**Pedalboard, 25 notes, with expression pedal**

**Who and why**
- Home and church organists need a foot keyboard for an electronic organ or any other MIDI instrument.
- It is flat and radiating, C to C, and stands on the floor. It has a rest for idle feet, an expression pedal and a toe-operated switch for rotary-speaker speed.

**Targets**
- 400 a year; works cost up to €600
- Up to 1,200 mm wide and 1,100 mm deep; up to 230 mm high without the expression pedal
- Up to 35 kg, for two people to carry
- Naturals 60 to 70 mm apart where the toes play, as players are used to
- Far end of each key travels 12 to 18 mm; 15 to 25 N to play beside the sharps; side play up to 1.5 mm
- Notes sound between 50 and 75% of the travel
- Expression pedal swings 15 to 25 degrees, moves at 15 to 40 N at the toe and stays where it is left; its signal must not turn noisy with wear
- Toe switch works below 20 N

**Loads and use**
- 300 N on any key, the foot rest or the expression pedal; a 100 N sideways kick on the toe switch
- Dry indoor rooms; no audible knock from the keys
- A technician can change any key on site without breaking a glued joint

**Must connect to**
- MIDI: 5-pin, 180-degree DIN socket to IEC 60130-9, 5 mA loop
- Organ cable: round 8-pole connector, M22 panel socket, carrying 12 V, ground, pedal voltage and notes
- 12 V adaptor, 5.5 x 2.1 mm plug, up to 200 mA

**Our shop**
- An organ-building works with joinery, CNC machining, light metalwork, finishing and electronics assembly. Outside suppliers cast, extrude, turn, mould, press, heat-treat and plate.

## Design

**What the brief comes down to**

Twenty-five keys must each move alone, return quietly and survive a player's weight. The worst loads are 300 N at the middle of a key, on the foot rest, or at either end of the expression pedal, and a 100 N kick.

**Decisions**

1. **Two boxes with open keys between them.** A heel box holds the hinges; a wider toe box holds the guides, stops and electronics. Four steel tubes, 20 x 40 x 1.2 mm, join the boxes in the E-F and B-C gaps, where there is no sharp. A 12 mm plywood floor between the boxes would weigh about 4.5 kg, against 3.3 kg for the tubes, and have about a twentieth of their bending stiffness.

2. **The expression pedal stands on the toe box.** Behind the 940 mm board, its 246 mm treadle would bring the depth to about 1,165 mm. Beside the 1,070 mm board, its 162 mm sole would bring the width to 1,232 mm. Both break the limits.

3. **One fan, two key blanks.** Key places are 33.5 mm apart at the guide pins and converge on a 3,000 mm radius. Naturals are therefore 62 to 67 mm apart where the toes play. At the heel the places close to about 25.5 mm, so 24 mm naturals and 21 mm sharp levers leave 3 mm between them. All 15 naturals are alike. Ten identical sharp caps stand on an arc because their levers are drilled in six patterns.

4. **A leaf spring is hinge and return spring in one.** An axle with bushes and a coil spring would mean several more pieces at each of 10,000 keys a year, and a joint that can rattle. The leaf is 20 x 3 mm hardened spring steel. It rocks on a 6 mm pin in the heel rail, and an M5 screw draws its tail down. Its rate is about 4.5 N per degree beside the sharps, so the 1.12 degree stroke adds 5 N to an estimated 17 N at rest. One 0.8 mm turn over the 45 mm tail changes the angle by 1 degree, or 4.5 N, so each key can be set.

5. **Steel pins guide felted keys.** Each key tip runs between two 6 mm pins with 2 mm felt on its sides. The pins are driven 10 mm into the toe floor and their tops stand in the upper rail, so a sliding foot does not bend them as cantilevers. Felts 4 mm thick above and 3 mm below leave 14.4 mm of travel at the tip.

6. **Magnets and reed switches sense the notes.** A microswitch tripped at 64% of the stroke would have to absorb another 5 mm. Here nothing touches, and no foot load reaches a circuit board. A slotted holder moves each magnet 3 mm up or down, a fifth of the stroke, to even out the reeds.

7. **The foot rest bears on the frame.** A 22 x 45 mm maple bar stands on two beech brackets on the heel lid. The heel fascia has posts that stand on the tie tubes, which keeps this load off the keys. At 300 N in mid-span the bar, with its edges rounded, sees about 7 MPa (300 x 576 / 4 / 6,000).

8. **Friction holds the expression pedal; light reads it.** Four disc springs press two 28 mm fibre washers against the treadle's yoke with about 500 N. At an assumed friction of 0.3 this holds 3 N m, or 26 N at the toe. A potentiometer's track wears and crackles. Instead, a shutter on the treadle crosses a 4 mm infrared beam in a pocket open only at the top. Rubber cushions end the 20 degree swing.

9. **A sprung paddle takes the kick.** It stands at the treadle's left edge, tips on a ledge and presses a microswitch. Its screw tips stop it after 7.5 degrees. A 100 N kick puts about 380 N into the catch stud (100 x 43.5 / 11.5). The ledge is level with the stud at the stop, so the stud is pulled straight.

10. **Keys come out from above.** The toe fascia leaves with the bolted upper rail, and the heel fascia with its lid. With both off and its tension screw taken out, a key lifts out. At rest the 25 springs push the upper rail up with over 300 N, and it would jump as its last nut came off. Before release, the service instructions must have the heel lid taken off and every tension screw fully slackened before the rail is unbolted, and all the keys set again afterwards.

**Making it at 400 a year**

- *Panels, toe floor and heel rail:* routed plywood, with no special tools. Each fan of holes is drilled in one set-up. Panels are 12 mm; 18 mm would add about 2.5 kg.
- *Keys, upper rail, foot rest and brackets:* planed maple and beech, sawn, routed and drilled.
- *Sharp caps and magnet holders:* moulded ABS; 4,000 and 10,000 a year repay their tools. Walls are even, 2.5 mm in the caps and about 2 mm in the holders, with about 1 degree of draft.
- *Leaf springs:* stamped from annealed strip, then hardened. Bends are gentle and holes larger than the thickness.
- *Pedal sheet metal:* laser-cut and folded steel, mostly 1.5 and 2 mm thick and powder-coated. At 400 of each, press tools would not pay.
- *Felts:* die-cut. *Feet and treadle mat:* moulded. *Tie tubes, sleeves and pedal hub:* sawn from stock tube.
- *Bought:* screws, pins, magnets, sockets, bushes, disc springs, switches and optical parts.

**Assembly**

1. Glue the toe floor, ends and wall; drive the guide pins and glue the lower felt.
2. Glue the heel box round its rail, with the T-nuts in.
3. Drop sleeves into the tie tubes, so that the bolts cannot crush them, and bolt both boxes on. Fit the feet.
4. Fit the circuit boards, then the ridge pins and the finished keys.
5. Fit the sockets, then the upper rail with its felt and fascia.
6. Put in the tension screws; set each key's force and magnet.
7. Fit the lid angles, the heel lid with the foot rest, and the toe lid with the pedal plugged in.
8. Test every note and store the pedal's end readings.

**Check against the brief**

- *Width:* met, 1,070 mm of 1,200.
- *Depth:* met, 940 mm over the boxes and about 969 mm with the treadle toe-down, of 1,100.
- *Height:* met, 206 mm of 230 without the expression pedal.
- *Mass:* estimated at 30 kg; to be weighed.
- *Spacing of naturals:* met, 62 to 67 mm in the toe area, for 60 to 70.
- *Travel:* met, 14.4 mm, for 12 to 18.
- *Playing force:* 17 to 22 N estimated; to be tested. The heel rail gives under the springs, so every key needs setting.
- *Side play:* met, 1.0 mm at most, of 1.5. The lowest keys cross the row of pins at a slant and have only 0.48 mm, so swollen felt would bind there first; their pads must be made thinner.
- *Sounding point:* 64% estimated, but 75% with the least sensitive reed until its magnet is set; to be tested. Lowered by more than 2 mm, a magnet holder touches the lower felt when the key is down; its lower end must be shortened by just over 1 mm.
- *Pedal swing:* met, 20 degrees, for 15 to 25. *Holding force:* 26 N, to be tested.
- *Pedal noise:* no rubbing contact in the signal; life to be tested.
- *Toe switch:* about 12 N estimated; to be tested.
- *300 N on keys:* sharp levers see about 20 MPa at their screw holes. The leaf is estimated at 1,040 MPa even under 1,000 N, against a yield of about 1,300. A load test is still due.
- *300 N on foot rest and pedal:* the bar sees 7 MPa. The treadle sees about 110 MPa with the load at its heel edge, 49 mm beyond the cushion. The base's end wall under that cushion sees more, about 135 MPa (300 x 128 / 79 x 10 / 36), against a yield of 235. Brackets, stand and screws are to be tested.
- *100 N kick:* the stud is estimated at 150 MPa; to be tested.
- *Quiet action:* felt at both stops and at the guides; to be tested.
- *Changing a key:* met; no glued joint is broken.
- *Connections:* the sockets are provided; loop current and supply current are to be tested.
- *Cost:* not costed; parts and labour must be added up against the €600 before release. The two key blanks, the combined hinge and spring, the untooled panels and the few moulds serve it.

The board is not sealed, so a spilt drink can reach the electronics. The model below still lacks a seal, the service steps that decision 10 calls for, the thinner pads on the lowest keys and the shortened magnet holders.

design.py (build123d, millimetres) builds the pieces and their assembly, and ends with product, the parts list, where each made piece names the folder of its shop programs. Its other words: bodies: what moves as one, the first standing still; joins: how the copies of a body hold; joints: a tree, each at 0 in the pose drawn; holds_by: the pair that keeps a setting, or hand, or load; stops: copies that meet at the end of a range; followers: pushed along until they touch; springs: their two ends; cables: drawn only; order: each copy with the way it comes from, and how far; show: about six seconds of the product at work; flexes: a piece that bends as the hinge; carries: the load of its use; yearly: how many are made in a year; spec: the ratings, loads, sizes and flows of such a product. Part 1 of 2:

FILE: design.py
"""Flat, radiating 25-note MIDI pedalboard with an optical expression pedal."""
from math import asin, atan, copysign, cos, degrees, radians, sin, tan

from build123d import *


# Toe box and heel box
DEPTH = 940
TOE_W, TOE_D, HEEL_W, HEEL_D = 1070, 185, 824, 160  # over the lids
FOOT_L, FOOT_W, FOOT_H = 50, 32, 10
FOOT_WALL, FOOT_HOLE = 3.5, 5
WALL_H, PANEL, OVERHANG, LID_EDGE = 98, 12, 4, 2
LIP, HOUSING = 4, 6  # corner and floor rebates
TOE_FLOOR, HEEL_RAIL = 15, 22  # thicknesses
TOE_OPENING, HEEL_OPENING = (-509, 480, 72), (-392, 392, 88)  # left, right, top
OPENING_R = 6  # inside corners of the openings
POST_W = 18  # the heel fascia stands on the tie bars, so that the footrest's load stays off the keys
BOX_TOP = FOOT_H + WALL_H
LID_TOP = BOX_TOP + PANEL
FLOOR_TOP, RAIL_TOP = FOOT_H + TOE_FLOOR, FOOT_H + HEEL_RAIL
TOE_X, HEEL_X = TOE_W / 2 - OVERHANG, HEEL_W / 2 - OVERHANG
TOE_Y, HEEL_Y = DEPTH - TOE_D / 2, HEEL_D / 2
TOE_FRONT, TOE_BACK = DEPTH - TOE_D + OVERHANG, DEPTH - OVERHANG
TOE_WALL_SCREWS, HEEL_WALL_SCREWS = (-410, 0, 410), (-288, 288)
TOE_END_SCREW, HEEL_END_SCREW, RAIL_SCREW = 817, 121, 205
ANGLE_W, ANGLE_IN, ANGLE_DOWN, ANGLE_END = 16, 14, 20, 8  # lid angles
WINDOW, ORGAN_AT, ORGAN_D = 48, (475, 880), 22
END_HOLE_D, END_HOLE_Y = 5, 885  # in the toe lid, over each end
CARRIER, CARRIER_SCREW = (60, 80), 34
PLATE, PLATE_WINDOW, PLATE_SCREWS = (104, 46), (72, 26), (88, 32)  # socket plate
PLATE_X, PLATE_Z, SOCKET_X, SOCKET_EARS = 455, 56, 18, 22.2
DIN_PINS = {1: 90, 4: 45, 2: 0, 5: -45, 3: -90}  # IEC 60130-9: facing a socket's holes, 1 4 2 5 3 from the left

# Footrest
BAR_L, BAR_T, BAR_H, BAR_RADII = 626, 22, 45, (16, 4, 3)  # front, back and lower edges
BRACKET_X, BRACKET_T, BRACKET_L = 288, 25, 112
BRACKET_NOSE, BRACKET_H, BRACKET_SEAT, BRACKET_FLAT, BRACKET_EDGE = 22, 47, 41, 12, 2
BRACKET_SCREW = 62  # from the back

# Keys: 29 places in a fan; lengths count from the line of the guide pins
PIN_Y, PITCH, FAN_R, FAN_X, FAN_PLACE = 786, 33.5, 3000, 58, 16
NATURALS, SHARPS, TIES = range(0, 29, 2), (1, 3, 7, 9, 11, 15, 17, 21, 23, 25), (5, 13, 19, 27)
KEYS = sorted([*NATURALS, *SHARPS])
NATURAL_W, NATURAL_H, NATURAL_EDGE, NOSE = 24, 42, 6, -36
LEVER_W, LEVER_H = 21, 27
KEY_HEEL, KEY_TIP, KEY_PILOT, TIP_PILOT = -695, 42, (3.4, 22), (2, 19)
PAD_T, PAD_L, PAD_H, PAD_Y = 2, 40, 24, -2
PIN_D, PIN_L, PIN_HOLE, PIN_SINK = 6, 65, 5.8, 10  # driven home in the floor
PIN_SOCKET, PIN_SOCKET_H = 6.2, 8  # their tops stand in the upper rail
MAGNET_D, MAGNET_T, MAGNET_Z = 6, 3, 20
HOLDER_W, HOLDER_T, HOLDER_SCREW_Z, HOLDER_SET = 12, 2, 9, 3  # the magnet is set 3 up or down: a fifth of the stroke
CAP_L, CAP_BACK, CAP_H, CAP_SLOPE, CAP_LEAN, CAP_EDGE = 105, -58, 61, 12, 15, 7
SETBACKS = dict(zip(SHARPS, (35, 27, 15, 10, 5, 0, 0, 0, 5, 5)))  # the caps stand on an arc
CAP_WALL, CAP_DRAFT, CAP_SCREWS, CAP_HOLE, BOSS_D, BOSS_BORE, CAP_RIB = 2.5, 1, (52, 82), 5, 9.6, 4.1, 1
LEAF_W, LEAF_T, LEAF_R, LEAF_CRANK = 20, 3, 12, 15
LEAF_TAIL, LEAF_BEND, LEAF_TIP = -766, -706, -618
LEAF_SET = 4.5  # degrees of preload: 17 N at rest and 22 N when down, beside the sharps
TENSION_SCREW, RIDGE = -757, -712  # the leaf rocks on a pin; a turn of the self-locking screw in its tail adds 4.5 N
RIDGE_D, RIDGE_L, RIDGE_SINK, TEE_NUT = 6, 18, 2.5, (6.5, 9, 17, 1.2)  # T-nut: barrel and flange
KEY_SCREWS, HINGE = (-665, -628), -695
TIE_W, TIE_H = 20, 40
TIE_WALL, TIE_HEEL, TIE_TOE, SLEEVE = 1.2, -762, 34, (10, 1.5, 38.8)
TIE_SCREWS, SLEEVE_HOLE, TRENCH_W = (-748, -660), 10.2, 20.4
UPPER_W, UPPER_SINK, UPPER_PILOT, UP_FELT, NUT_H, WASHER_T = 30, 21, 24, 4, 5.2, 1.6
DOWN_FELT, FELT_FRONT, FELT_BACK, FELT_L = 3, -14, 44, 1020
TIE_TOP = FLOOR_TOP + TIE_H
UPPER_Z = TIE_TOP + NUT_H + 2 * WASHER_T
LEAF_Z = RAIL_TOP - RIDGE_SINK + RIDGE_D
KEY_Z = UPPER_Z - UP_FELT - LEVER_H
STROKE = degrees(atan((KEY_Z - FLOOR_TOP - DOWN_FELT) / (KEY_TIP - HINGE)))  # 14 mm at the tip

# Circuit boards. A key lowers its magnet onto the reed, which closes at about 60% of the stroke and has three times that field at the bottom
BOARD_T, BOARD_Y, REED_Y, SPACER = 1.6, 836, 11, 8
MAGNET_Y = BOARD_Y + REED_Y - PIN_Y
REED_PITCH = PITCH * (1 + MAGNET_Y / FAN_R)
OCTAVE_END, OCTAVE_D = 10, 40
OCTAVE_HOLES = [(n * REED_PITCH, 33) for n in (0.5, 4.5, 7.5, 11.5)]
OCTAVE_PLUG = (7.5 * REED_PITCH + 15, 34)
CONTROLLER_X, CONTROLLER_D = (-53, 45), 76
CONTROLLER_HOLES = [(x, y) for x in (CONTROLLER_X[0] + 5, CONTROLLER_X[1] - 5) for y in (5, CONTROLLER_D - 5)]
PLUGS = {"low": (-47, 20), "high": (-47, 56), "pedal": (-33, 70), "organ": (27, 70), "midi": (39, 58), "power": (39, 44)}

# Expression pedal: folded steel, inside radius equal to the thickness
THICK, THIN = 2, 1.5
STAND_X, STAND_Y, STAND_W, STAND_D, STAND_H, SLOPE = 146, 829, 132, 131, 48, 17
SOLE_W, SOLE_FRONT, TONGUE_W, TONGUE_L = 162, 13, 56, 32
STAND_SCREWS = [(x, y) for x in (-74, 74) for y in (27, 88)]
TONGUE_SCREWS, CLIP_SCREWS, CLIP_Z, SIDE_HOLE = [(-18, -36), (18, -36)], (19, 88), 43, (82, 34)
CABLE_HOLE, GROMMET_AT = (-30, 35), (12, 92)
DECK_W, DECK_FRONT, DECK_CORNER = 124, 15, 14
DECK_WINDOW, DECK_WINDOW_Y = (46, 76), 68
DECK_SCREWS = [(x, y) for x in (-54, 54) for y in (68, 124)]
BASE_W, BASE_FRONT, BASE_BACK, BASE_SIDE, BASE_CORNER, BASE_LIP = 64, -12, 138, (22, 50), 16, 14
BASE_SCREWS = [(x, y) for x in (-18, 18) for y in (18, 118)]
PIVOT_Y, PIVOT_Z, SHAFT_D, SHAFT_HOLE, CUSHION_H = 50, 36, 8, 8.05, 3
BASE_OPEN = 0.5  # degrees: the base's sides stand open to take the washers, until the locknut draws them in
SHAFT_L, FIBRE_D, FIBRE_T = 70, 28, 1.5  # 500 N on two fibre washers hold 3 N m, or 26 N at the toe
DISC_D, DISC_T, DISC_H, DISCS = 20, 0.8, 1.05, 4  # disc springs in series, pressed from 1.4 high to 650 N
TILT, SWING = 26.5, 20
TREADLE_W, TREADLE_HEEL, TREADLE_TOE, TREADLE_Z, SKIRT = 96, -128, 118, 22, 11  # from the shaft
MAT_T, MAT_BORDER, RIB_PITCH, FLUTE_R, FLUTE_DEPTH = 3, 4, 6, 10, 0.4
YOKE_L, YOKE_W, CHEEK_R = 30, BASE_W - 2 * THICK - 2 * FIBRE_T, FIBRE_D / 2
BUSH_D, BUSH_L, HUB = 10, 10, (14, 2.5, YOKE_W - 1)
SHUTTER_X, SHUTTER_L, SHUTTER_EDGE = -9, 24, [(12, -13.5), (-12, -25.5), (-16, -22)]
SENSOR, SENSOR_FLOOR, BEAM_Z, BEAM_D = (35, 48, 16), 2.5, 12, 4
SENSOR_SLOT, SENSOR_SLOT_Y, LED_RECESS, LED_BORE = 4, (34, 62), (9, 12, 12), (5.1, 8)
SENSOR_SCREWS, SENSOR_SCREW_Z, SENSOR_PILOT = (30, 66), 11, (2.8, 13)

# Kick switch: the toe pushes the paddle's top outward, and it tips where the washer of its catch lies on a ledge in the bracket
PADDLE_Y, PADDLE_L, PADDLE_LOW, PADDLE_TOP, PADDLE_LIP = 66, 48, -5, 43, 8.5
PADDLE_SCREWS, PADDLE_SCREW_Z, PADDLE_SCREW_L = (PADDLE_Y - 11, PADDLE_Y + 11), 0, 8
KICK_W, KICK_T, KICK_R, KICK_SET, NOTCH = 32, 0.5, 2, 5, (45, 87)  # set outward against the catch: 6 N to reach the plunger, 17 N at the stop
KICK_X, KICK_GAP, CATCH_Z, STOP_FRONT = -31, 1.5, 9, 44
CATCH_RISE, CATCH_WINDOW = 1, (7.5, 3.5)  # at the stop the stud has risen level with the ledge, and is pulled straight
SHELF_W, SHELF_GAP = 14, 0.6  # a foot on the lip lands the paddle on this shelf
SWITCH_X, SWITCH_Y, SWITCH_Z, SWITCH_HOLES, PLUNGER_Z = -39, 84.5, 2, 9.5, -0.5
KICK_STUDS, KICK_HINGE = [(KICK_X, PADDLE_Y + s * 8) for s in (-1, 1)], CATCH_Z + CATCH_RISE
PADDLE_X = -TREADLE_W / 2 - THICK
STOP_X = PADDLE_X + PADDLE_SCREW_L + KICK_GAP
KICK = degrees(asin(KICK_GAP / (KICK_HINGE - PADDLE_SCREW_Z + 3 / 2)))  # until the tips of its M3 screws meet the bracket

NUT_SHANK = {4: 5.4, 5: 6.4}  # holes for self-clinching nuts
LOW = (Align.CENTER, Align.CENTER, Align.MIN)
HIGH = (Align.CENTER, Align.CENTER, Align.MAX)
FLIP = Rot(180, 0, 0)


def at(place, x=0, y=0, z=0):
    return tuple((place * Pos(x, y, z)).position)


def way(place, x=0, y=0, z=0):
    return tuple(Vector(at(place, x, y, z)) - place.position)


def fan(n):
    aside = (n - FAN_PLACE) * PITCH
    return Pos(FAN_X + aside, PIN_Y) * Rot(0, 0, -degrees(atan(aside / FAN_R)))


def upright(x, y, turn):
    """A panel stands with its outer face here and its inner face toward -y, before it is turned."""
    return Pos(x, y, FOOT_H) * Rot(0, 0, turn) * Rot(90, 0, 0)


TOE, HEEL = Pos(0, TOE_Y), Pos(0, HEEL_Y)
KEY_AT = {n: fan(n) * Pos(0, 0, KEY_Z) for n in KEYS}
CAP_AT = [KEY_AT[n] * Pos(0, CAP_BACK - SETBACKS[n], LEVER_H) for n in SHARPS]
PINS = [fan(n) * Pos(side * (PITCH * way(fan(n), y=1)[1] / 2 + (NATURAL_W - LEVER_W) / 4), 0) for n in NATURALS for side in (-1, 1)]
TOE_ANGLES = [upright(x, TOE_BACK, 0) for x in TOE_WALL_SCREWS] + [upright(s * TOE_X, TOE_END_SCREW, -90 * s) for s in (-1, 1)]
HEEL_ANGLES = [upright(x, OVERHANG, 180) for x in HEEL_WALL_SCREWS] + [upright(s * HEEL_X, HEEL_END_SCREW, -90 * s) for s in (-1, 1)]
ANGLE_NUTS = [Pos(0, -ANGLE_DOWN, THICK), Pos(0, -THICK, ANGLE_IN) * Rot(90, 0, 0)]
OVER_ANGLE = Pos(0, WALL_H + PANEL, PANEL + ANGLE_IN) * Rot(-90, 0, 0)
TOE_FEET = [Pos(s * (TOE_W - FOOT_L) / 2, DEPTH - FOOT_W / 2) * Rot(0, 0, 180) for s in (-1, 1)]
HEEL_FEET = [Pos(s * (HEEL_W - FOOT_L) / 2, FOOT_W / 2) for s in (-1, 1)]
BRACKETS = [Pos(s * BRACKET_X, HEEL_D, LID_TOP) for s in (-1, 1)]
*OCTAVES, CONTROLLER = [Pos(FAN_X + (n - FAN_PLACE) * REED_PITCH, BOARD_Y, FLOOR_TOP + SPACER) for n in (0, 14, 28)]
BOARD_SCREWS = [b * Pos(h) for b in OCTAVES for h in OCTAVE_HOLES] + [CONTROLLER * Pos(h) for h in CONTROLLER_HOLES]
ORGAN = Pos(*ORGAN_AT, BOX_TOP)
ORGAN_POLES = [Rot(0, 0, 45 * k) * Pos(0, 6) for k in range(8)]
SOCKET_PLATE = Pos(PLATE_X, TOE_BACK, PLATE_Z) * Rot(-90, 0, 0)
MIDI, JACK = [SOCKET_PLATE * Pos(s * SOCKET_X, 0, THIN) for s in (1, -1)]
STAND = Pos(STAND_X, STAND_Y, LID_TOP)
ON_STAND = Pos(0, 0, THICK + STAND_H) * Rot(SLOPE, 0, 0)
DECK = STAND * ON_STAND
BASE = DECK * Pos(0, 0, THICK)
PIVOT = BASE * Pos(0, PIVOT_Y, PIVOT_Z)
TREADLE = PIVOT * Rot(TILT, 0, 0)
LEFT, RIGHT = Rot(0, -90, 0), Rot(0, 90, 0)  # z toward -x, toward +x
ON_TIP = Pos(0, KEY_TIP, HOLDER_SCREW_Z) * Rot(-90, 0, 180)  # z out of a key's tip, y up


def holes(d, places, depth=None):
    with Locations(*places):
        Hole(d / 2, depth)


def block(x, y, z, mode=Mode.ADD):
    """A box from its spans along the three axes."""
    with Locations((sum(x) / 2, sum(y) / 2, sum(z) / 2)):
        Box(*(abs(b - a) for a, b in (x, y, z)), mode=mode)


def bend(edge, width, angle, t, r=None):
    """Bends a sheet toward z at an edge (mid-sheet, x along it, y out of it), and returns the edge where the bend ends."""
    rise = copysign((r or t) + t / 2, angle)
    with BuildSketch(Plane(edge * Rot(90, 0, 0))) as section:
        Rectangle(width, t)
    revolve(section.sketch, Axis(at(edge, z=rise), way(edge, x=rise)), abs(angle))
    return edge * Pos(0, 0, rise) * Rot(angle, 0, 0) * Pos(0, 0, -rise)


def leg(edge, width, t, outline, corner=0):
    """The flat that follows a bend: its outline runs from the edge's +x end round to its -x end."""
    with BuildSketch(Plane(edge)) as flat:
        Polygon((-width / 2, 0), (width / 2, 0), *outline, align=None)
        if corner:
            fillet([v for v in flat.vertices() if v.Y > corner], corner)
    extrude(flat.sketch, t / 2, both=True)


def flange(edge, width, angle, length, t, r=None, flare=0, corner=0):
    """A bend and a straight leg, which may flare to close a corner. Returns the leg's far edge."""
    edge, half = bend(edge, width, angle, t, r), width / 2 + flare
    side = [(half, flare), (half, length)] if flare else [(half, length)]
    leg(edge, width, t, side + [(-x, y) for x, y in side[::-1]], corner)
    return edge * Pos(0, length)


def edge_at(x, y, z, turn):
    return Pos(x, y, z) * Rot(0, 0, turn)


# The boxes. Panels lie with the outer face on z = 0 and the lower edge on y = 0.

def long_panel(half):
    Box(2 * half, WALL_H, PANEL, align=(Align.CENTER, Align.MIN, Align.MIN))
    for s in (-1, 1):
        block((s * half, s * (half - PANEL)), (0, WALL_H), (LIP, PANEL), Mode.SUBTRACT)


def floor_rebate(half, floor, screws):
    block((-half, half), (0, floor), (PANEL - HOUSING, PANEL), Mode.SUBTRACT)
    holes(5.5, [(x, WALL_H - ANGLE_DOWN) for x in screws])


def make_toe_wall():
    with BuildPart() as wall:
        long_panel(TOE_X)
        floor_rebate(TOE_X, TOE_FLOOR, TOE_WALL_SCREWS)
        with BuildSketch(), Locations((PLATE_X, PLATE_Z - FOOT_H)):  # for the sockets
            RectangleRounded(*PLATE_WINDOW, OPENING_R)
            with GridLocations(*PLATE_SCREWS, 2, 2):
                Circle(2.5 / 2)
        extrude(amount=PANEL, mode=Mode.SUBTRACT)
    return wall.part


def make_heel_wall():
    with BuildPart() as wall:
        long_panel(HEEL_X)
        floor_rebate(HEEL_X, HEEL_RAIL, HEEL_WALL_SCREWS)
    return wall.part


def fascia(half, left, right, top, posts=()):
    with BuildPart() as panel:
        long_panel(half)
        with BuildSketch() as opening:
            with Locations((-(left + right) / 2, 0)):
                Rectangle(right - left, 2 * (top - FOOT_H))
            for x in posts:
                with Locations((x, TIE_TOP - FOOT_H)):
                    Rectangle(POST_W, WALL_H, align=(Align.CENTER, Align.MIN), mode=Mode.SUBTRACT)
            fillet(opening.vertices().group_by(Axis.Y)[-1], OPENING_R)
        extrude(amount=PANEL, mode=Mode.SUBTRACT)
    return panel.part


def make_toe_fascia():  # sits dry in its rebates and lifts out with the upper rail
    return fascia(TOE_X, *TOE_OPENING)


def make_heel_fascia():  # sits dry in its rebates and lifts out with the heel lid
    reach = HEEL_D - OVERHANG - PANEL / 2 - PIN_Y
    return fascia(HEEL_X, *HEEL_OPENING, [at(fan(n), y=reach / way(fan(n), y=1)[1])[0] for n in TIES])


def box_end(depth, floor, screw):
    half = depth / 2 - OVERHANG - LIP
    with BuildPart() as end:
        Box(2 * half, WALL_H, PANEL, align=(Align.CENTER, Align.MIN, Align.MIN))
        floor_rebate(half, floor, [screw])
    return end.part


def make_toe_end_left():
    return box_end(TOE_D, TOE_FLOOR, TOE_END_SCREW - TOE_Y)


def make_toe_end_right():
    return box_end(TOE_D, TOE_FLOOR, TOE_Y - TOE_END_SCREW)


def make_heel_end_left():
    return box_end(HEEL_D, HEEL_RAIL, HEEL_END_SCREW - HEEL_Y)


def make_heel_end_right():
    return box_end(HEEL_D, HEEL_RAIL, HEEL_Y - HEEL_END_SCREW)


def under(box, places, z=0):
    """Where these places lie in a box's own plan."""
    return [(p.position.X, p.position.Y - box.position.Y, z) for p in places]


def make_toe_floor():
    half, inside = TOE_X - PANEL + HOUSING, TOE_D / 2 - OVERHANG - PANEL
    with BuildPart() as floor:
        block((-half, half), (-inside, inside + HOUSING), (0, TOE_FLOOR))
        holes(PIN_HOLE, under(TOE, PINS, TOE_FLOOR), PIN_SINK)
        holes(6.6, under(TOE, map(fan, TIES)))
        holes(2, under(TOE, BOARD_SCREWS))
        holes(3, under(TOE, [f * Pos(0, FOOT_HOLE) for f in TOE_FEET]))
    return floor.part


def ridge_groove():
    with BuildPart() as groove:
        with BuildSketch():
            SlotCenterToCenter(RIDGE_L, RIDGE_D)
            split(bisect_by=Plane.XZ)
        revolve(axis=Axis.X)
    return groove.part


def make_heel_rail():
    groove = ridge_groove()
    half, inside = HEEL_X - PANEL + HOUSING, HEEL_D / 2 - OVERHANG - PANEL
    with BuildPart() as rail:
        block((-half, half), (-inside - HOUSING, inside), (0, HEEL_RAIL))
        with Locations(*[Pos(0, -HEEL_Y, TOE_FLOOR) * fan(n) * Pos(0, HINGE) for n in TIES]):
            Box(TRENCH_W, 2 * HEEL_D, HEEL_RAIL, align=LOW, mode=Mode.SUBTRACT)
        holes(6.6, under(HEEL, [fan(n) * Pos(0, y) for n in TIES for y in TIE_SCREWS]))
        holes(TEE_NUT[0], under(HEEL, [fan(n) * Pos(0, TENSION_SCREW) for n in KEYS]))
        with Locations(*[Pos(0, -HEEL_Y) * fan(n) * Pos(0, RIDGE, HEEL_RAIL - RIDGE_SINK + RIDGE_D / 2) for n in KEYS]):
            add(groove, mode=Mode.SUBTRACT)
        holes(3, under(HEEL, [f * Pos(0, FOOT_HOLE) for f in HEEL_FEET]))
    return rail.part


def make_upper_rail():
    height = BOX_TOP - UPPER_Z
    with BuildPart() as rail:
        Box(2 * (TOE_X - PANEL) - 1, UPPER_W, height, align=LOW)
        with Locations(*[(fan(n).position.X, 0, height) for n in TIES]):
            CounterBoreHole(6.6 / 2, 16 / 2, UPPER_SINK)
        holes(3.5, [(s * RAIL_SCREW, 0, height) for s in (-1, 1)], UPPER_PILOT)
        holes(PIN_SOCKET, [(p.position.X, p.position.Y - PIN_Y) for p in PINS], PIN_SOCKET_H)
    return rail.part


def lid(width, depth, box, angles):
    with BuildSketch() as plan:
        RectangleRounded(width, depth, OVERHANG)
    board = extrude(plan.sketch, PANEL)
    fillet(board.edges().group_by(Axis.Z)[-1], LID_EDGE)
    with Locations(*under(box, [a * OVER_ANGLE for a in angles], PANEL)):
        CounterSinkHole(5.5 / 2, 11.2 / 2, counter_sink_angle=90)


def make_toe_lid():
    with BuildPart() as top:
        lid(TOE_W, TOE_D, TOE, TOE_ANGLES)
        with Locations(*[(s * RAIL_SCREW, PIN_Y - TOE_Y, PANEL) for s in (-1, 1)]):
            CounterSinkHole(5.5 / 2, 10 / 2, counter_sink_angle=90)
        with BuildSketch(), Locations(*under(TOE, [ORGAN])):
            RectangleRounded(WINDOW, WINDOW, 3.5)
        extrude(amount=PANEL, mode=Mode.SUBTRACT)
        holes(3, under(TOE, [STAND * Pos(p) for p in STAND_SCREWS + TONGUE_SCREWS]))
        holes(16, under(TOE, [STAND * Pos(CABLE_HOLE)]))
        holes(END_HOLE_D, [(s * (TOE_X - PANEL / 2), END_HOLE_Y - TOE_Y) for s in (-1, 1)])
        holes(2.5, under(TOE, [ORGAN * Pos(0, s * CARRIER_SCREW) for s in (-1, 1)]), 9)
    return top.part


def make_heel_lid():
    with BuildPart() as top:
        lid(HEEL_W, HEEL_D, HEEL, HEEL_ANGLES)
        with Locations(*[Pos(p) * FLIP for p in under(HEEL, [b * Pos(0, -y) for b in BRACKETS for y in (BAR_T / 2, BRACKET_SCREW)])]):
            CounterSinkHole(5.5 / 2, 10 / 2, counter_sink_angle=90)
    return top.part

def make_lid_angle():
    with BuildPart() as angle:
        with BuildSketch() as flat:
            with Locations((0, -2 * THICK)):
                Rectangle(ANGLE_W, ANGLE_DOWN + ANGLE_END - 2 * THICK, align=(Align.CENTER, Align.MAX))
            fillet(flat.vertices().group_by(Axis.Y)[0], 3)
        extrude(amount=THICK)
        flange(Pos(0, -2 * THICK, THICK / 2), ANGLE_W, 90, ANGLE_IN + ANGLE_END - 2 * THICK, THICK, corner=3)
        holes(NUT_SHANK[5], ANGLE_NUTS, 2 * THICK)
    return angle.part


def make_foot(hollow=True):
    with BuildPart() as foot:
        with BuildSketch():
            RectangleRounded(FOOT_L, FOOT_W, OVERHANG)
        extrude(amount=FOOT_H, taper=1)
        fillet(foot.edges().group_by(Axis.Z)[-1], 2)
        if hollow:
            with BuildSketch():
                RectangleRounded(FOOT_L - 2 * FOOT_WALL, FOOT_W - 2 * FOOT_WALL, OVERHANG - FOOT_WALL)
            extrude(amount=FOOT_H - FOOT_WALL, taper=1, mode=Mode.SUBTRACT)
            holes(4.5, [(0, FOOT_HOLE)])
    return foot.part


def make_footrest_bracket():
    with BuildPart() as bracket:
        with BuildSketch(Plane.YZ) as side:
            Polygon((-BRACKET_L, 0), (0, 0), (0, BRACKET_SEAT), (-BAR_T, BRACKET_SEAT), (-BAR_T, BRACKET_H),
                    (-BAR_T - BRACKET_FLAT, BRACKET_H), (-BRACKET_L, BRACKET_NOSE), align=None)
            fillet([v for v in side.vertices() if abs(v.X + BAR_T) < 0.1 and v.Y < BRACKET_H - 1], BAR_RADII[2])
            fillet([v for v in side.vertices() if v.X < -BAR_T - 1 and v.Y > 1], 5)
        extrude(amount=BRACKET_T / 2, both=True)
        for face in bracket.faces().filter_by(Axis.X):
            fillet(face.edges(), BRACKET_EDGE)
        holes(5.5, [(0, -BAR_T / 2)])
        holes(3.5, [(0, -BRACKET_SCREW)], 30)
    return bracket.part


def make_footrest_bar():
    front, back, lower = BAR_RADII
    with BuildPart() as bar:
        with BuildSketch(Plane.YZ) as section:
            Rectangle(BAR_T, BAR_H, align=(Align.CENTER, Align.MIN))
            left, right = section.vertices().group_by(Axis.Y)[-1].sort_by(Axis.X)
            fillet(left, front)
            fillet(section.vertices().group_by(Axis.Y)[-1].sort_by(Axis.X)[-1], back)
            fillet(section.vertices().group_by(Axis.Y)[0], lower)
        extrude(amount=BAR_L / 2, both=True)
        holes(3.5, [(s * BRACKET_X, 0) for s in (-1, 1)], 30)
    return bar.part


# The action. Keys lie along y, with the line of the guide pins at y = 0.

def key_holes():
    holes(KEY_PILOT[0], [(0, y) for y in KEY_SCREWS], KEY_PILOT[1])
    holes(TIP_PILOT[0], [ON_TIP], TIP_PILOT[1])


def make_natural_key():
    with BuildPart() as key:
        block((-NATURAL_W / 2, NATURAL_W / 2), (KEY_HEEL, KEY_TIP), (0, NATURAL_H))
        block((-NATURAL_W, NATURAL_W), (NOSE, KEY_TIP), (LEVER_H, NATURAL_H), Mode.SUBTRACT)
        fillet(key.edges().group_by(Axis.Z)[-1].sort_by(Axis.Y)[1:], NATURAL_EDGE)
        key_holes()
    return key.part


def make_sharp_lever(setback):
    with BuildPart() as lever:
        block((-LEVER_W / 2, LEVER_W / 2), (KEY_HEEL, KEY_TIP), (0, LEVER_H))
        holes(CAP_HOLE, [(0, CAP_BACK - setback - y) for y in CAP_SCREWS])  # these place the cap
        key_holes()
    return lever.part


def make_magnet_holder(hollow=True):
    rise, reach = MAGNET_Z - HOLDER_SCREW_Z, MAGNET_Y + MAGNET_T / 2 - KEY_TIP
    with BuildPart() as holder:
        with BuildSketch(), Locations((0, rise / 2 - 0.5)):
            RectangleRounded(HOLDER_W, rise + HOLDER_W + 1, 3)
        extrude(amount=HOLDER_T)
        with BuildSketch():
            SlotCenterToCenter(2 * HOLDER_SET, 3.2, rotation=90)
        extrude(amount=HOLDER_T, mode=Mode.SUBTRACT)
        with Locations((0, rise)):
            Cone(5.1, 4.7, reach, align=LOW)
            if hollow:
                Cone(3.3, 3, reach - MAGNET_T - HOLDER_T, align=LOW, mode=Mode.SUBTRACT)
        holes(MAGNET_D + 0.1, [(0, rise, reach)], MAGNET_T)
    return holder.part


def cap_body(inset):
    """The cap's outer shape, or what lies so far inside it. Its back is at y = 0."""
    faces = [Pos(s * LEVER_W / 2, 0) * Rot(0, s * (90 - CAP_DRAFT), 0) for s in (-1, 1)]
    faces += [Rot(CAP_DRAFT - 90, 0, 0), Pos(0, -CAP_L) * Rot(90 - CAP_LEAN, 0, 0), Pos(0, 0, CAP_H) * Rot(CAP_SLOPE, 0, 0)]
    with BuildPart() as body:
        block((-LEVER_W, LEVER_W), (-2 * CAP_L, CAP_L), (0, 2 * CAP_H))
        for face in faces:
            split(bisect_by=Plane(face).offset(-inset), keep=Keep.BOTTOM)
        fillet([e for e in body.edges() if e.center().Z > 1 and e.center().Y < -CAP_EDGE], CAP_EDGE - inset)
        fillet([e for e in body.edges() if e.center().Z > 1 and e.center().Y > -CAP_EDGE], max(3 - inset, 0.5))
    return body.part


def make_sharp_cap():
    outside, room = cap_body(0), cap_body(CAP_WALL)
    with BuildPart() as cap:
        for y in CAP_SCREWS:  # bosses that stand on the lever, ribbed to both walls
            with BuildSketch(), Locations((0, -y)):
                Circle(BOSS_D / 2)
                Rectangle(2 * LEVER_W, CAP_RIB)
            extrude(amount=CAP_H, taper=-0.5)
        add(outside, mode=Mode.INTERSECT)
        add(outside - room)
        for y in CAP_SCREWS:
            with BuildSketch(), Locations((0, -y)):
                Circle(BOSS_BORE / 2)
            extrude(amount=round(CAP_H - y * tan(radians(CAP_SLOPE))) - 4, taper=0.5, mode=Mode.SUBTRACT)
    return cap.part


def make_leaf_spring():
    crank, rise = radians(LEAF_CRANK), KEY_Z - LEAF_T - LEAF_Z
    ramp = (rise - (2 * LEAF_R + LEAF_T) * (1 - cos(crank))) / sin(crank)
    with BuildPart() as leaf:
        with BuildSketch() as tail:
            with Locations((0, LEAF_TAIL)):
                Rectangle(LEAF_W, LEAF_BEND - LEAF_TAIL, align=(Align.CENTER, Align.MIN))
            fillet(tail.vertices().group_by(Axis.Y)[0], 3)
        extrude(amount=LEAF_T)
        edge = flange(Pos(0, LEAF_BEND, LEAF_T / 2), LEAF_W, LEAF_CRANK, ramp, LEAF_T, LEAF_R)
        edge = bend(edge, LEAF_W, -LEAF_CRANK, LEAF_T, LEAF_R)
        leg(edge, LEAF_W, LEAF_T, [(s * LEAF_W / 2, LEAF_TIP - edge.position.Y) for s in (1, -1)], 3)
        holes(5, [(0, y) for y in KEY_SCREWS])
        holes(5.5, [(0, TENSION_SCREW)])
    return leaf.part


def make_tie_bar():
    with BuildPart() as tie:
        with BuildSketch(Plane.XZ.offset(-TIE_TOE)), Locations((0, TIE_H / 2)):
            RectangleRounded(TIE_W, TIE_H, 3)
            RectangleRounded(TIE_W - 2 * TIE_WALL, TIE_H - 2 * TIE_WALL, 3 - TIE_WALL, mode=Mode.SUBTRACT)
        extrude(amount=TIE_TOE - TIE_HEEL)
        holes(6.6, [(0, y) for y in (*TIE_SCREWS, 0)])
        holes(SLEEVE_HOLE, [(0, y, TIE_H) for y in (*TIE_SCREWS, 0)], 2 * TIE_WALL)
    return tie.part


def tube(d, wall, length):
    return rings(d - 2 * wall, (d, 0, length))


def make_tie_sleeve():  # drops through the tie bar's upper wall and keeps the bolt from crushing it
    return tube(*SLEEVE)


def make_guide_pad():
    with BuildPart() as pad:
        with BuildSketch():
            RectangleRounded(PAD_H, PAD_L, 1)
        extrude(amount=PAD_T)
    return pad.part


def make_up_felt():
    with BuildPart() as felt:
        with BuildSketch():
            RectangleRounded(FELT_L, UPPER_W, 1)
        extrude(amount=UP_FELT)
        holes(14, [(fan(n).position.X, 0) for n in TIES])
        holes(PIN_D + 1, [(p.position.X, p.position.Y - PIN_Y) for p in PINS])
    return felt.part


def make_down_felt():
    with BuildPart() as felt:
        with BuildSketch():
            with Locations((0, (FELT_FRONT + FELT_BACK) / 2)):
                RectangleRounded(FELT_L, FELT_BACK - FELT_FRONT, 1)
            with Locations(*[Pos(0, -PIN_Y) * fan(n) * Pos(0, TIE_TOE + 1) for n in TIES]):
                RectangleRounded(TIE_W + 0.4, 2 * UPPER_W, 1, align=(Align.CENTER, Align.MAX), mode=Mode.SUBTRACT)
            with Locations(*[Pos(0, -PIN_Y) * p for p in PINS]):
                Circle(PIN_D / 2, mode=Mode.SUBTRACT)
        extrude(amount=DOWN_FELT)
    return felt.part


# Electrics

def circuit_board(left, right, depth, screws):
    with BuildPart() as board:
        block((left, right), (0, depth), (0, BOARD_T))
        holes(3.2, screws)
    return board.part


def make_octave_board():  # twelve reed switches with their diodes
    return circuit_board(-OCTAVE_END, 12 * REED_PITCH + OCTAVE_END, OCTAVE_D, OCTAVE_HOLES)


def make_controller_board():  # the top C's reed, the MIDI driver and the processor, whose firmware is loaded at the ISP header
    return circuit_board(*CONTROLLER_X, CONTROLLER_D, CONTROLLER_HOLES)


def make_socket_carrier():
    with BuildPart() as plate:
        with BuildSketch():
            RectangleRounded(*CARRIER, 3)
        extrude(amount=-THIN)
        holes(ORGAN_D + 0.5, [(0, 0)])
        holes(4, [(0, s * CARRIER_SCREW) for s in (-1, 1)])
    return plate.part


def make_socket_plate():
    with BuildPart() as plate:
        with BuildSketch():
            RectangleRounded(*PLATE, 3)
        extrude(amount=THIN)
        holes(4, GridLocations(*PLATE_SCREWS, 2, 2).local_locations)
        holes(15.5, [(SOCKET_X, 0)])  # for an IEC 60130-9 (DIN) chassis socket
        holes(3.4, [(SOCKET_X + s * SOCKET_EARS / 2, 0) for s in (-1, 1)])
        holes(8.3, [(-SOCKET_X, 0)])  # for a 5.5 x 2.1 DC socket
    return plate.part


# The expression pedal

def make_sole_plate():
    with BuildPart() as plate:
        with BuildSketch() as plan:
            with Locations((0, -SOLE_FRONT)):
                Rectangle(SOLE_W, SOLE_FRONT + STAND_D, align=(Align.CENTER, Align.MIN))
                Rectangle(TONGUE_W, TONGUE_L, align=(Align.CENTER, Align.MAX))
            fillet(plan.vertices(), 3)
            with Locations((0, STAND_D / 2)):
                RectangleRounded(STAND_W - 24, STAND_D - 24, 8, mode=Mode.SUBTRACT)
        extrude(amount=THICK)
        holes(4.5, STAND_SCREWS + TONGUE_SCREWS)
    return plate.part


def make_stand():
    half, rim = STAND_W / 2 - 2 * THICK, 2 * THICK
    front = rim * tan(radians(90 - SLOPE) / 2)
    back = STAND_D / cos(radians(SLOPE)) - rim * tan(radians(90 + SLOPE) / 2)
    top, length = ON_STAND * Pos(0, 0, -THICK / 2), back - front - 2
    with BuildPart() as stand:
        with BuildSketch(Plane(top)), Locations((0, (front + back) / 2)):
            Rectangle(2 * half, back - front)
            RectangleRounded(BASE_W - 8, back - front - 14, 5, mode=Mode.SUBTRACT)
        extrude(amount=THICK / 2, both=True)
        for y, turn, angle in ((front, 180, SLOPE - 90), (back, 0, -90 - SLOPE)):
            edge = bend(top * edge_at(0, y, 0, turn), 2 * half - 2, angle, THICK)
            drop = edge.position.Z - THICK - 0.5
            leg(edge, 2 * half - 2, THICK, [(half + 1.5, 2.5), (half + 1.5, drop), (-half - 1.5, drop), (-half - 1.5, 2.5)])
        for s in (-1, 1):
            edge = bend(top * edge_at(s * half, (front + back) / 2, 0, -90 * s), length, -90, THICK)
            x, low = s * (STAND_W - THICK) / 2, THICK + rim
            ends = [at(edge, x=-s * e * length / 2)[2] - 4 for e in (-1, 1)]
            corners = [(0, ends[0]), (0, low), (STAND_D, low), (STAND_D, ends[1])][::s]
            leg(edge, length, THICK, [at(edge.inverse(), x, y, z)[:2] for y, z in corners])
            foot = edge_at(x, STAND_D / 2, low, -90 * s) * Rot(-90, 0, 0)
            flange(foot, STAND_D, 90, (SOLE_W - STAND_W) / 2 - THICK, THICK, corner=3)
        holes(4.5, STAND_SCREWS, 3 * THICK)
        holes(NUT_SHANK[4], [ON_STAND * Pos(p) for p in DECK_SCREWS], THICK + 0.5)
        holes(3.4, [Pos(-STAND_W / 2, y, CLIP_Z) * LEFT for y in CLIP_SCREWS], THICK + 0.5)
        holes(2.5, [Pos(-STAND_W / 2, *SIDE_HOLE) * LEFT], THICK + 0.5)
    return stand.part


def make_deck():
    with BuildPart() as deck:
        with BuildSketch() as plan:
            with Locations((0, -DECK_FRONT)):
                Rectangle(DECK_W, DECK_FRONT + round(STAND_D / cos(radians(SLOPE))), align=(Align.CENTER, Align.MIN))
            chamfer(plan.vertices().group_by(Axis.Y)[0], DECK_CORNER)
            fillet(plan.vertices(), 3)
            with Locations((0, DECK_WINDOW_Y)):
                RectangleRounded(*DECK_WINDOW, 5, mode=Mode.SUBTRACT)
        extrude(amount=THICK)
        holes(4.5, DECK_SCREWS)
        holes(NUT_SHANK[4], BASE_SCREWS)
    return deck.part


def stop_wall(y, tilt):
    """An end wall of the base stands square to the treadle at this tilt, with a cushion on its lip: its straight height, its angle and the cushion's seat."""
    s, stop, lip = copysign(1, y - PIVOT_Y), Pos(0, PIVOT_Y, PIVOT_Z) * Rot(tilt, 0, 0), TREADLE_Z - CUSHION_H
    _, along, root = at(stop.inverse(), 0, y - s * 2 * THICK, 2 * THICK)
    return lip - 2 * THICK - root, 90 + s * tilt, stop * Pos(0, along + s * (3 * THICK + BASE_LIP / 2), lip)


STOP_WALLS = {BASE_FRONT: stop_wall(BASE_FRONT, TILT), BASE_BACK: stop_wall(BASE_BACK, TILT - SWING)}


def make_pedal_base(bore=SHAFT_HOLE):
    rim, middle, reach = 2 * THICK, (BASE_FRONT + BASE_BACK) / 2, (BASE_BACK - BASE_FRONT) / 2
    half, (low, high) = BASE_W / 2 - rim, BASE_SIDE
    with BuildPart() as base:
        block((-half, half), (BASE_FRONT + rim, BASE_BACK - rim), (0, THICK))
        for (y, (height, angle, _)), s in zip(STOP_WALLS.items(), (-1, 1)):
            edge = flange(edge_at(0, y - s * rim, THICK / 2, 90 - 90 * s), 2 * half - 2, angle, height, THICK)
            flange(edge, 2 * half - 2, -90, BASE_LIP, THICK, corner=3)
        for s in (-1, 1):
            edge = bend(edge_at(s * half, middle, THICK / 2, -90 * s), 2 * (reach - rim - 1), 90, THICK)
            side = [(-reach, rim + 1), (-reach, low - rim), (PIVOT_Y - CHEEK_R - middle, high - rim), (reach, high - rim), (reach, rim + 1)]
            leg(edge, 2 * (reach - rim - 1), THICK, [(-s * y, z) for y, z in side[::s]], BASE_CORNER)
        holes(bore, [Pos(0, PIVOT_Y, PIVOT_Z) * LEFT])
        holes(4, [Pos(-BASE_W / 2, y, SENSOR_SCREW_Z) * LEFT for y in SENSOR_SCREWS], rim)
        holes(4.5, BASE_SCREWS, rim)
        holes(10, [GROMMET_AT], rim)
    return base.part


def make_treadle():
    rim, z = 2 * THICK, TREADLE_Z + THICK / 2
    half, heel, toe = TREADLE_W / 2 - rim, TREADLE_HEEL + rim, TREADLE_TOE - rim
    with BuildPart() as treadle:
        block((-half, half), (heel, toe), (TREADLE_Z, TREADLE_Z + THICK))
        for y, turn in ((heel, 180), (toe, 0)):
            flange(edge_at(0, y, z, turn), 2 * half - 2, -90, SKIRT - rim, THICK, flare=2)
        for s, start, end in ((1, heel + 1, toe - 1), (-1, heel + 1, NOTCH[0]), (-1, NOTCH[1], toe - 1)):
            flange(edge_at(s * half, (start + end) / 2, z, -90 * s), end - start, -90, SKIRT - rim, THICK, flare=2)
        holes(3, KICK_STUDS)  # for self-clinching studs
    return treadle.part


def make_mat():
    width, length = TREADLE_W - 2, TREADLE_TOE - TREADLE_HEEL - 2
    with BuildPart() as mat:
        with BuildSketch():
            RectangleRounded(width, length, 2)
        extrude(amount=MAT_T)
        with BuildSketch(Plane.XZ), Locations((0, MAT_T + FLUTE_R - FLUTE_DEPTH)), GridLocations(RIB_PITCH, 0, (width - 2 * MAT_BORDER) // RIB_PITCH, 1):
            Circle(FLUTE_R)
        extrude(amount=length / 2 - MAT_BORDER, both=True, mode=Mode.SUBTRACT)
    return mat.part


def make_yoke():
    half, drop = YOKE_W / 2 - 2 * THICK, TREADLE_Z - 2 * THICK
    with BuildPart() as yoke:
        block((-half, half), (-YOKE_L / 2, YOKE_L / 2), (TREADLE_Z - THICK, TREADLE_Z))
        for s in (-1, 1):
            edge = bend(edge_at(s * half, 0, TREADLE_Z - THICK / 2, -90 * s), YOKE_L, -90, THICK)
            leg(edge, YOKE_L, THICK, [(e * YOKE_L / 2, drop + CHEEK_R) for e in (1, -1)], CHEEK_R)
        holes(HUB[0] + 0.2, [LEFT])
    return yoke.part


def make_hub():
    with BuildPart() as hub:
        add(tube(*HUB))
        holes(BUSH_D, [(0, 0)])
    return hub.part


def make_shutter():  # its slanted edge sweeps 5.7 across the beam, and overruns it at heel and toe
    top, root = TREADLE_Z - THICK, SHUTTER_X + 1.5 * THIN
    with BuildPart() as shutter:
        block((root, root + 20), (-SHUTTER_L / 2, SHUTTER_L / 2), (top - THIN, top))
        edge = bend(edge_at(root, 0, top - THIN / 2, 90), SHUTTER_L, -90, THIN)
        outline = [*SHUTTER_EDGE, (SHUTTER_EDGE[-1][0], 0), (-SHUTTER_L / 2, HUB[0])]
        leg(edge, SHUTTER_L, THIN, [(y, edge.position.Z - z) for y, z in outline], 1)
        holes(HUB[0] + 1, [LEFT])
    return shutter.part


def make_sensor_block():
    (width, length, height), wall, low = SENSOR, THICK - BASE_W / 2, 2 * THICK
    (deep, wide, high), (bore, seat), (first, last) = LED_RECESS, LED_BORE, SENSOR_SLOT_Y
    middle = sum(SENSOR_SCREWS) / 2
    with BuildPart() as holder:
        block((wall, wall + width), (middle - length / 2, middle + length / 2), (low, low + height))
        with BuildSketch(Plane.XY.offset(low + SENSOR_FLOOR)), Locations((SHUTTER_X, (first + last) / 2)):
            SlotCenterToCenter(last - first, SENSOR_SLOT, rotation=90)
        extrude(amount=height, mode=Mode.SUBTRACT)
        with BuildSketch(Plane.XY.offset(low + height - high)), Locations((wall, PIVOT_Y)):
            RectangleRounded(2 * deep, wide, 3)  # the LED's wires leave here
        extrude(amount=height, mode=Mode.SUBTRACT)
        holes(BEAM_D, [Pos(0, PIVOT_Y, BEAM_Z) * LEFT])
        holes(bore, [Pos(x, PIVOT_Y, BEAM_Z) * LEFT for x in (wall + deep, wall + width)], seat)
        holes(SENSOR_PILOT[0], [Pos(wall, y, SENSOR_SCREW_Z) * LEFT for y in SENSOR_SCREWS], SENSOR_PILOT[1])
    return holder.part


def make_paddle():
    x, top = PADDLE_X + THICK / 2, PADDLE_TOP - 2 * THICK
    with BuildPart() as paddle:
        with BuildSketch(Plane.YZ.offset(x)) as face:
            with Locations((PADDLE_Y, PADDLE_LOW)):
                Rectangle(PADDLE_L, top - PADDLE_LOW, align=(Align.CENTER, Align.MIN))
            fillet(face.vertices().group_by(Axis.Y)[0], 2)
        extrude(amount=THICK / 2, both=True)
        flange(edge_at(x, PADDLE_Y, top, 90) * Rot(90, 0, 0), PADDLE_L, 90, PADDLE_LIP - 2 * THICK, THICK, corner=2)
        holes(3.4, [Pos(x, y, PADDLE_SCREW_Z) * LEFT for y in PADDLE_SCREWS], THICK)
        holes(3, [Pos(x, PADDLE_Y, CATCH_Z) * LEFT], THICK)  # for a flush stud under the paint
    return paddle.part

def make_paddle_spring():  # hinge and return spring of the paddle
    root, z = -TREADLE_W / 2 + KICK_T + KICK_R, TREADLE_Z - KICK_T
    with BuildPart() as spring:
        block((root, KICK_X + 6), (PADDLE_Y - KICK_W / 2, PADDLE_Y + KICK_W / 2), (z, TREADLE_Z))
        flange(edge_at(root, PADDLE_Y, z + KICK_T / 2, 90), KICK_W, -90, z - KICK_R - PADDLE_LOW - 0.5, KICK_T, KICK_R, corner=2)
        holes(3.4, [Pos(*p, z) for p in KICK_STUDS] + [Pos(-TREADLE_W / 2, y, PADDLE_SCREW_Z) * LEFT for y in PADDLE_SCREWS], 1)
        holes(4, [Pos(-TREADLE_W / 2, PADDLE_Y, CATCH_Z) * LEFT], 1)
    return spring.part


def make_switch_bracket():
    """Clamps the spring and carries the switch. Its long leg stops the paddle's screws, seats the washer of the catch, and ends in the shelf."""
    top, root, back = TREADLE_Z - KICK_T, STOP_X + 2 * THICK, SWITCH_Y - 2 * THICK
    width = back - 1 - STOP_FRONT
    with BuildPart() as bracket:
        block((root, KICK_X + 6), (STOP_FRONT, back), (top - THICK, top))
        edge = flange(edge_at(root, STOP_FRONT + width / 2, top - THICK / 2, 90), width, -90, top - 3 * THICK - PADDLE_LOW + SHELF_GAP, THICK)
        edge, reach, middle = bend(edge, width, 90, THICK), STOP_X - THICK - PADDLE_X + 1, PADDLE_Y - STOP_FRONT - width / 2
        leg(edge, width, THICK, [(width / 2, 5.5), (middle + SHELF_W / 2, reach), (middle - SHELF_W / 2, reach), (-width / 2, 5.5)])
        edge = bend(edge_at(root + 4.5, back, top - THICK / 2, 0), 7, -90, THICK)
        leg(edge, 7, THICK, [(3.5, 2.5), (-2, 5.5), (-2, 24.5), (-12.5, 24.5), (-12.5, 4), (-3.5, 1)])
        holes(3.4, [(*p, top) for p in KICK_STUDS], THICK + 0.5)
        with BuildSketch(Plane.YZ.offset(STOP_X)), Locations((PADDLE_Y, CATCH_Z)):
            SlotOverall(6, 3.6, rotation=90)  # the stud stays clear of both ends
            with Locations((0, CATCH_RISE)):  # the washer's upper half tips into this window
                RectangleRounded(*CATCH_WINDOW, 1, align=(Align.CENTER, Align.MIN))
        extrude(amount=THICK, mode=Mode.SUBTRACT)
        with BuildSketch(Plane.XZ.offset(-SWITCH_Y)), Locations((SWITCH_X, SWITCH_Z)), GridLocations(0, SWITCH_HOLES, 1, 2):
            SlotOverall(4.2, 2.2)  # the switch is set 1 mm either way
        extrude(amount=THICK, mode=Mode.SUBTRACT)
    return bracket.part


# Bought parts

def screw(d, length, head_d, head_h, point=0, socket=0):
    """A pan or button head on z = 0, or with a negative head_h a countersunk head under it."""
    tip = [(0, -length), (0.1 * d, -length), (d / 2, point - length)] if point else [(0, -length), (d / 2, -length)]
    top = max(head_h, 0)
    head = [(d / 2, 0), (head_d / 2, 0), (head_d / 2, top)] if top else [(d / 2, head_h), (head_d / 2, 0)]
    with BuildPart() as part:
        with BuildSketch(Plane.XZ) as half:
            Polygon(*tip, *head, (0, top), align=None)
            if top:
                fillet(half.vertices().group_by(Axis.Y)[-1].sort_by(Axis.X)[-1], 0.5 if head_h >= d else 0.8 * head_h)
        revolve(axis=Axis.Z)
        with BuildSketch(Plane.XY.offset(top)):
            if socket:
                RegularPolygon(socket / 2, 6, major_radius=False)
            else:
                Rectangle(0.9 * d, 0.2 * d)
                Rectangle(0.2 * d, 0.9 * d)
        extrude(amount=-0.4 * d, mode=Mode.SUBTRACT)
    return part.part


def tapping(d, length):
    return screw(d, length, 1.9 * d, 0.83 * d, point=0.8 * d)


def wood_screw(d, length):
    return screw(d, length, 2 * d, -d / 2, point=1.2 * d)


def rings(bore, *steps):
    """A stack of (diameter, from z, to z), bored through."""
    with BuildPart() as part:
        for d, low, high in steps:
            with Locations((0, 0, low)):
                Cylinder(d / 2, high - low, align=LOW)
        if bore:
            Hole(bore / 2)
    return part.part


def nut(d, flats, height, collar=0):
    with BuildPart() as part:
        with BuildSketch():
            RegularPolygon(flats / 2, 6, major_radius=False)
        extrude(amount=height)
        Cylinder(0.46 * flats, height + collar, align=LOW)
        Hole(d / 2)
    return part.part


def bolt(d, length, flats, height):
    with BuildPart() as part:
        with BuildSketch():
            RegularPolygon(flats / 2, 6, major_radius=False)
        extrude(amount=height)
        Cylinder(d / 2, length, align=HIGH)
    return part.part


def disc_spring():
    with BuildPart() as disc:
        with BuildSketch(Plane.XZ):
            bore = SHAFT_D / 2 + 0.1
            Polygon((bore, 0), (DISC_D / 2, DISC_H - DISC_T), (DISC_D / 2, DISC_H), (bore, DISC_T), align=None)
        revolve(axis=Axis.Z)
    return disc.part


def shoulder_screw():  # ISO 7379
    with BuildPart() as part:
        add(screw(SHAFT_D, SHAFT_L, 13, 5.5, socket=4))
        add(rings(0, (6, -SHAFT_L - 11, -SHAFT_L)))
    return part.part


def organ_shell():
    with BuildPart() as shell:
        add(rings(18, (28, 0, 2), (25, 2, 9), (ORGAN_D, -14, 0)))
        block((-1, 1), (8, 10), (-14, 3))  # keys the insert
        holes(21, [(0, 0, 9)], 6)
    return shell.part


def organ_insert():
    with BuildPart() as insert:
        add(rings(0, (18, -14, 8.5)))
        block((-1, 1), (8, 10), (-14, 9), Mode.SUBTRACT)
        holes(2, [p * Pos(0, 0, 8.5) for p in ORGAN_POLES], 10)
        with Locations(*[p * Pos(0, 0, -14) for p in ORGAN_POLES]):
            Cylinder(1, 5, align=HIGH)
    return insert.part


def dc_socket():
    with BuildPart() as socket:
        add(rings(0, (10, 0, 2), (8, -8, 0), (6.5, -13, -8)))
        holes(5.6, [(0, 0, 2)], 10)
        add(rings(0, (2, -8, 1)))
    return socket.part


def din_socket():  # IEC 60130-9: contacts on a 7 mm circle
    with BuildPart() as socket:
        with BuildSketch():
            SlotOverall(29, 19)
        extrude(amount=1)
        Cylinder(15 / 2, 14, align=HIGH)
        with BuildSketch(Plane.XY.offset(1)):
            Circle(13.6 / 2)
            Circle(11.6 / 2, mode=Mode.SUBTRACT)
        extrude(amount=-10, mode=Mode.SUBTRACT)
        contacts = [Rot(0, 0, a) * Pos(0, 3.5) for a in DIN_PINS.values()]
        holes(1.5, contacts, 9)
        with Locations(*[c * Pos(0, 0, -14) for c in contacts]):
            Box(1.6, 0.5, 5, align=HIGH)
        holes(3.2, [(s * SOCKET_EARS / 2, 0) for s in (-1, 1)])
    return socket.part


def make_cable_clip():
    with BuildPart() as clip:
        with BuildSketch(Plane.XZ):
            with Locations((0, 4)):
                Rectangle(2, 14, align=(Align.MIN, Align.MAX))
            with Locations((3.6, -10)):
                Circle(3.6)
                Circle(2.5, mode=Mode.SUBTRACT)
        extrude(amount=4, both=True)
        holes(3.4, [LEFT])
    return clip.part


def two_leads(*steps):
    with BuildPart() as part:
        add(rings(0, *steps))
        with GridLocations(0, 2.5, 1, 2):
            Box(0.5, 0.5, 4, align=HIGH)
    return part.part


def make_microswitch():
    with BuildPart() as switch:
        block((-6.8, 2.7), (0, 6.4), (-9.9, 9.9))
        for z in (-8, 0, 8):
            block((2.7, 5.7), (2.2, 4.2), (z - 0.25, z + 0.25))
        holes(2.4, [Pos(0, 0, s * SWITCH_HOLES / 2) * Rot(90, 0, 0) for s in (-1, 1)])
        holes(2.1, [Pos(-6.8, 3.2, PLUNGER_Z - SWITCH_Z) * LEFT], 4)
    return switch.part


if __name__ == "__main__":
    natural, holder, cap, leaf, tie, pad = make_natural_key(), make_magnet_holder(), make_sharp_cap(), make_leaf_spring(), make_tie_bar(), make_guide_pad()
    lever = {setback: make_sharp_lever(setback) for setback in set(SETBACKS.values())}
    angle, foot, bracket, octave, clip = make_lid_angle(), make_foot(), make_footrest_bracket(), make_octave_board(), make_cable_clip()
    pin, magnet, cushion = rings(0, (PIN_D, 0, PIN_L)), rings(0, (MAGNET_D, 0, MAGNET_T)), rings(0, (12, -CUSHION_H, 0))
    washer, large_washer, board_spacer = rings(6.4, (12, 0, WASHER_T)), rings(6.4, (18, 0, WASHER_T)), rings(3.2, (6, 0, SPACER))
    tie_nut, tie_locknut, heel_bolt, toe_bolt = nut(6, 10, NUT_H), nut(6, 10, NUT_H, 1.8), bolt(6, 70, 10, 4), bolt(6, 90, 10, 4)
    small_nut, small_locknut, switch_nut = nut(3, 5.5, 2.4), nut(3, 5.5, 2.4, 1.6), nut(2, 4, 1.6)
    angle_nut, pedal_nut, stud = rings(5, (NUT_SHANK[5], -0.9, 0), (8.7, 0, 2)), rings(4, (NUT_SHANK[4], -0.9, 0), (7.9, 0, 2)), rings(0, (3, 0, 10))
    sleeve, ridge, tee_nut = make_tie_sleeve(), rings(0, (RIDGE_D, 0, RIDGE_L)), rings(5, (TEE_NUT[0], 0, TEE_NUT[1]), (TEE_NUT[2], -TEE_NUT[3], 0))
    bush, fibre, disc = rings(SHAFT_HOLE, (BUSH_D + 0.04, -BUSH_L, 0)), rings(SHAFT_D + 0.2, (FIBRE_D, -FIBRE_T, 0)), disc_spring()
    shaft_washer, tension_screw, diode = rings(8.4, (16, 0, WASHER_T)), screw(5, 30, 8.5, 5, socket=4), two_leads((5.8, 0, 1), (5, 1, 8.6))
    key_screw, cap_screw, foot_screw, stand_screw = tapping(4.8, 22), tapping(4.8, 45), tapping(4.2, 16), tapping(4.2, 13)
    board_screw, plate_screw, sensor_screw = tapping(2.9, 19), tapping(3.5, 9.5), tapping(3.5, 13)
    short_wood, long_wood = wood_screw(5, 35), wood_screw(5, 80)
    lid_screw, wall_screw = screw(5, 20, 11.2, -3.1, socket=3), screw(5, 16, 9.5, 2.75, socket=3)
    m4x6, m3x8, m3x6, m2x10 = screw(4, 6, 8, 3.1), screw(3, 8, 5.6, 2.4), screw(3, 6, 5.6, 2.4), screw(2, 10, 4, 1.6)
    angles = TOE_ANGLES + HEEL_ANGLES
    toe_bolts, heel_bolts = [fan(n) for n in TIES], [fan(n) * Pos(0, y) for n in TIES for y in TIE_SCREWS]
    pack, pack_h = PIVOT * RIGHT * Pos(0, 0, BASE_W / 2), DISCS * DISC_H + 2 * WASHER_T
    catch = TREADLE * Pos(STOP_X + THICK, PADDLE_Y, CATCH_Z) * RIGHT  # its nut is run down until the paddle meets the skirt
    assembly = Compound(children=[
        TOE * Pos(0, 0, FOOT_H) * make_toe_floor(),  # Toe floor-1
        upright(0, TOE_BACK, 0) * make_toe_wall(),  # Toe wall-1
        upright(0, TOE_FRONT, 180) * make_toe_fascia(),  # Toe fascia-1
        upright(-TOE_X, TOE_Y, 90) * make_toe_end_left(),  # Toe end left-1
        upright(TOE_X, TOE_Y, -90) * make_toe_end_right(),  # Toe end right-1
        TOE * Pos(0, 0, BOX_TOP) * make_toe_lid(),  # Toe lid-1
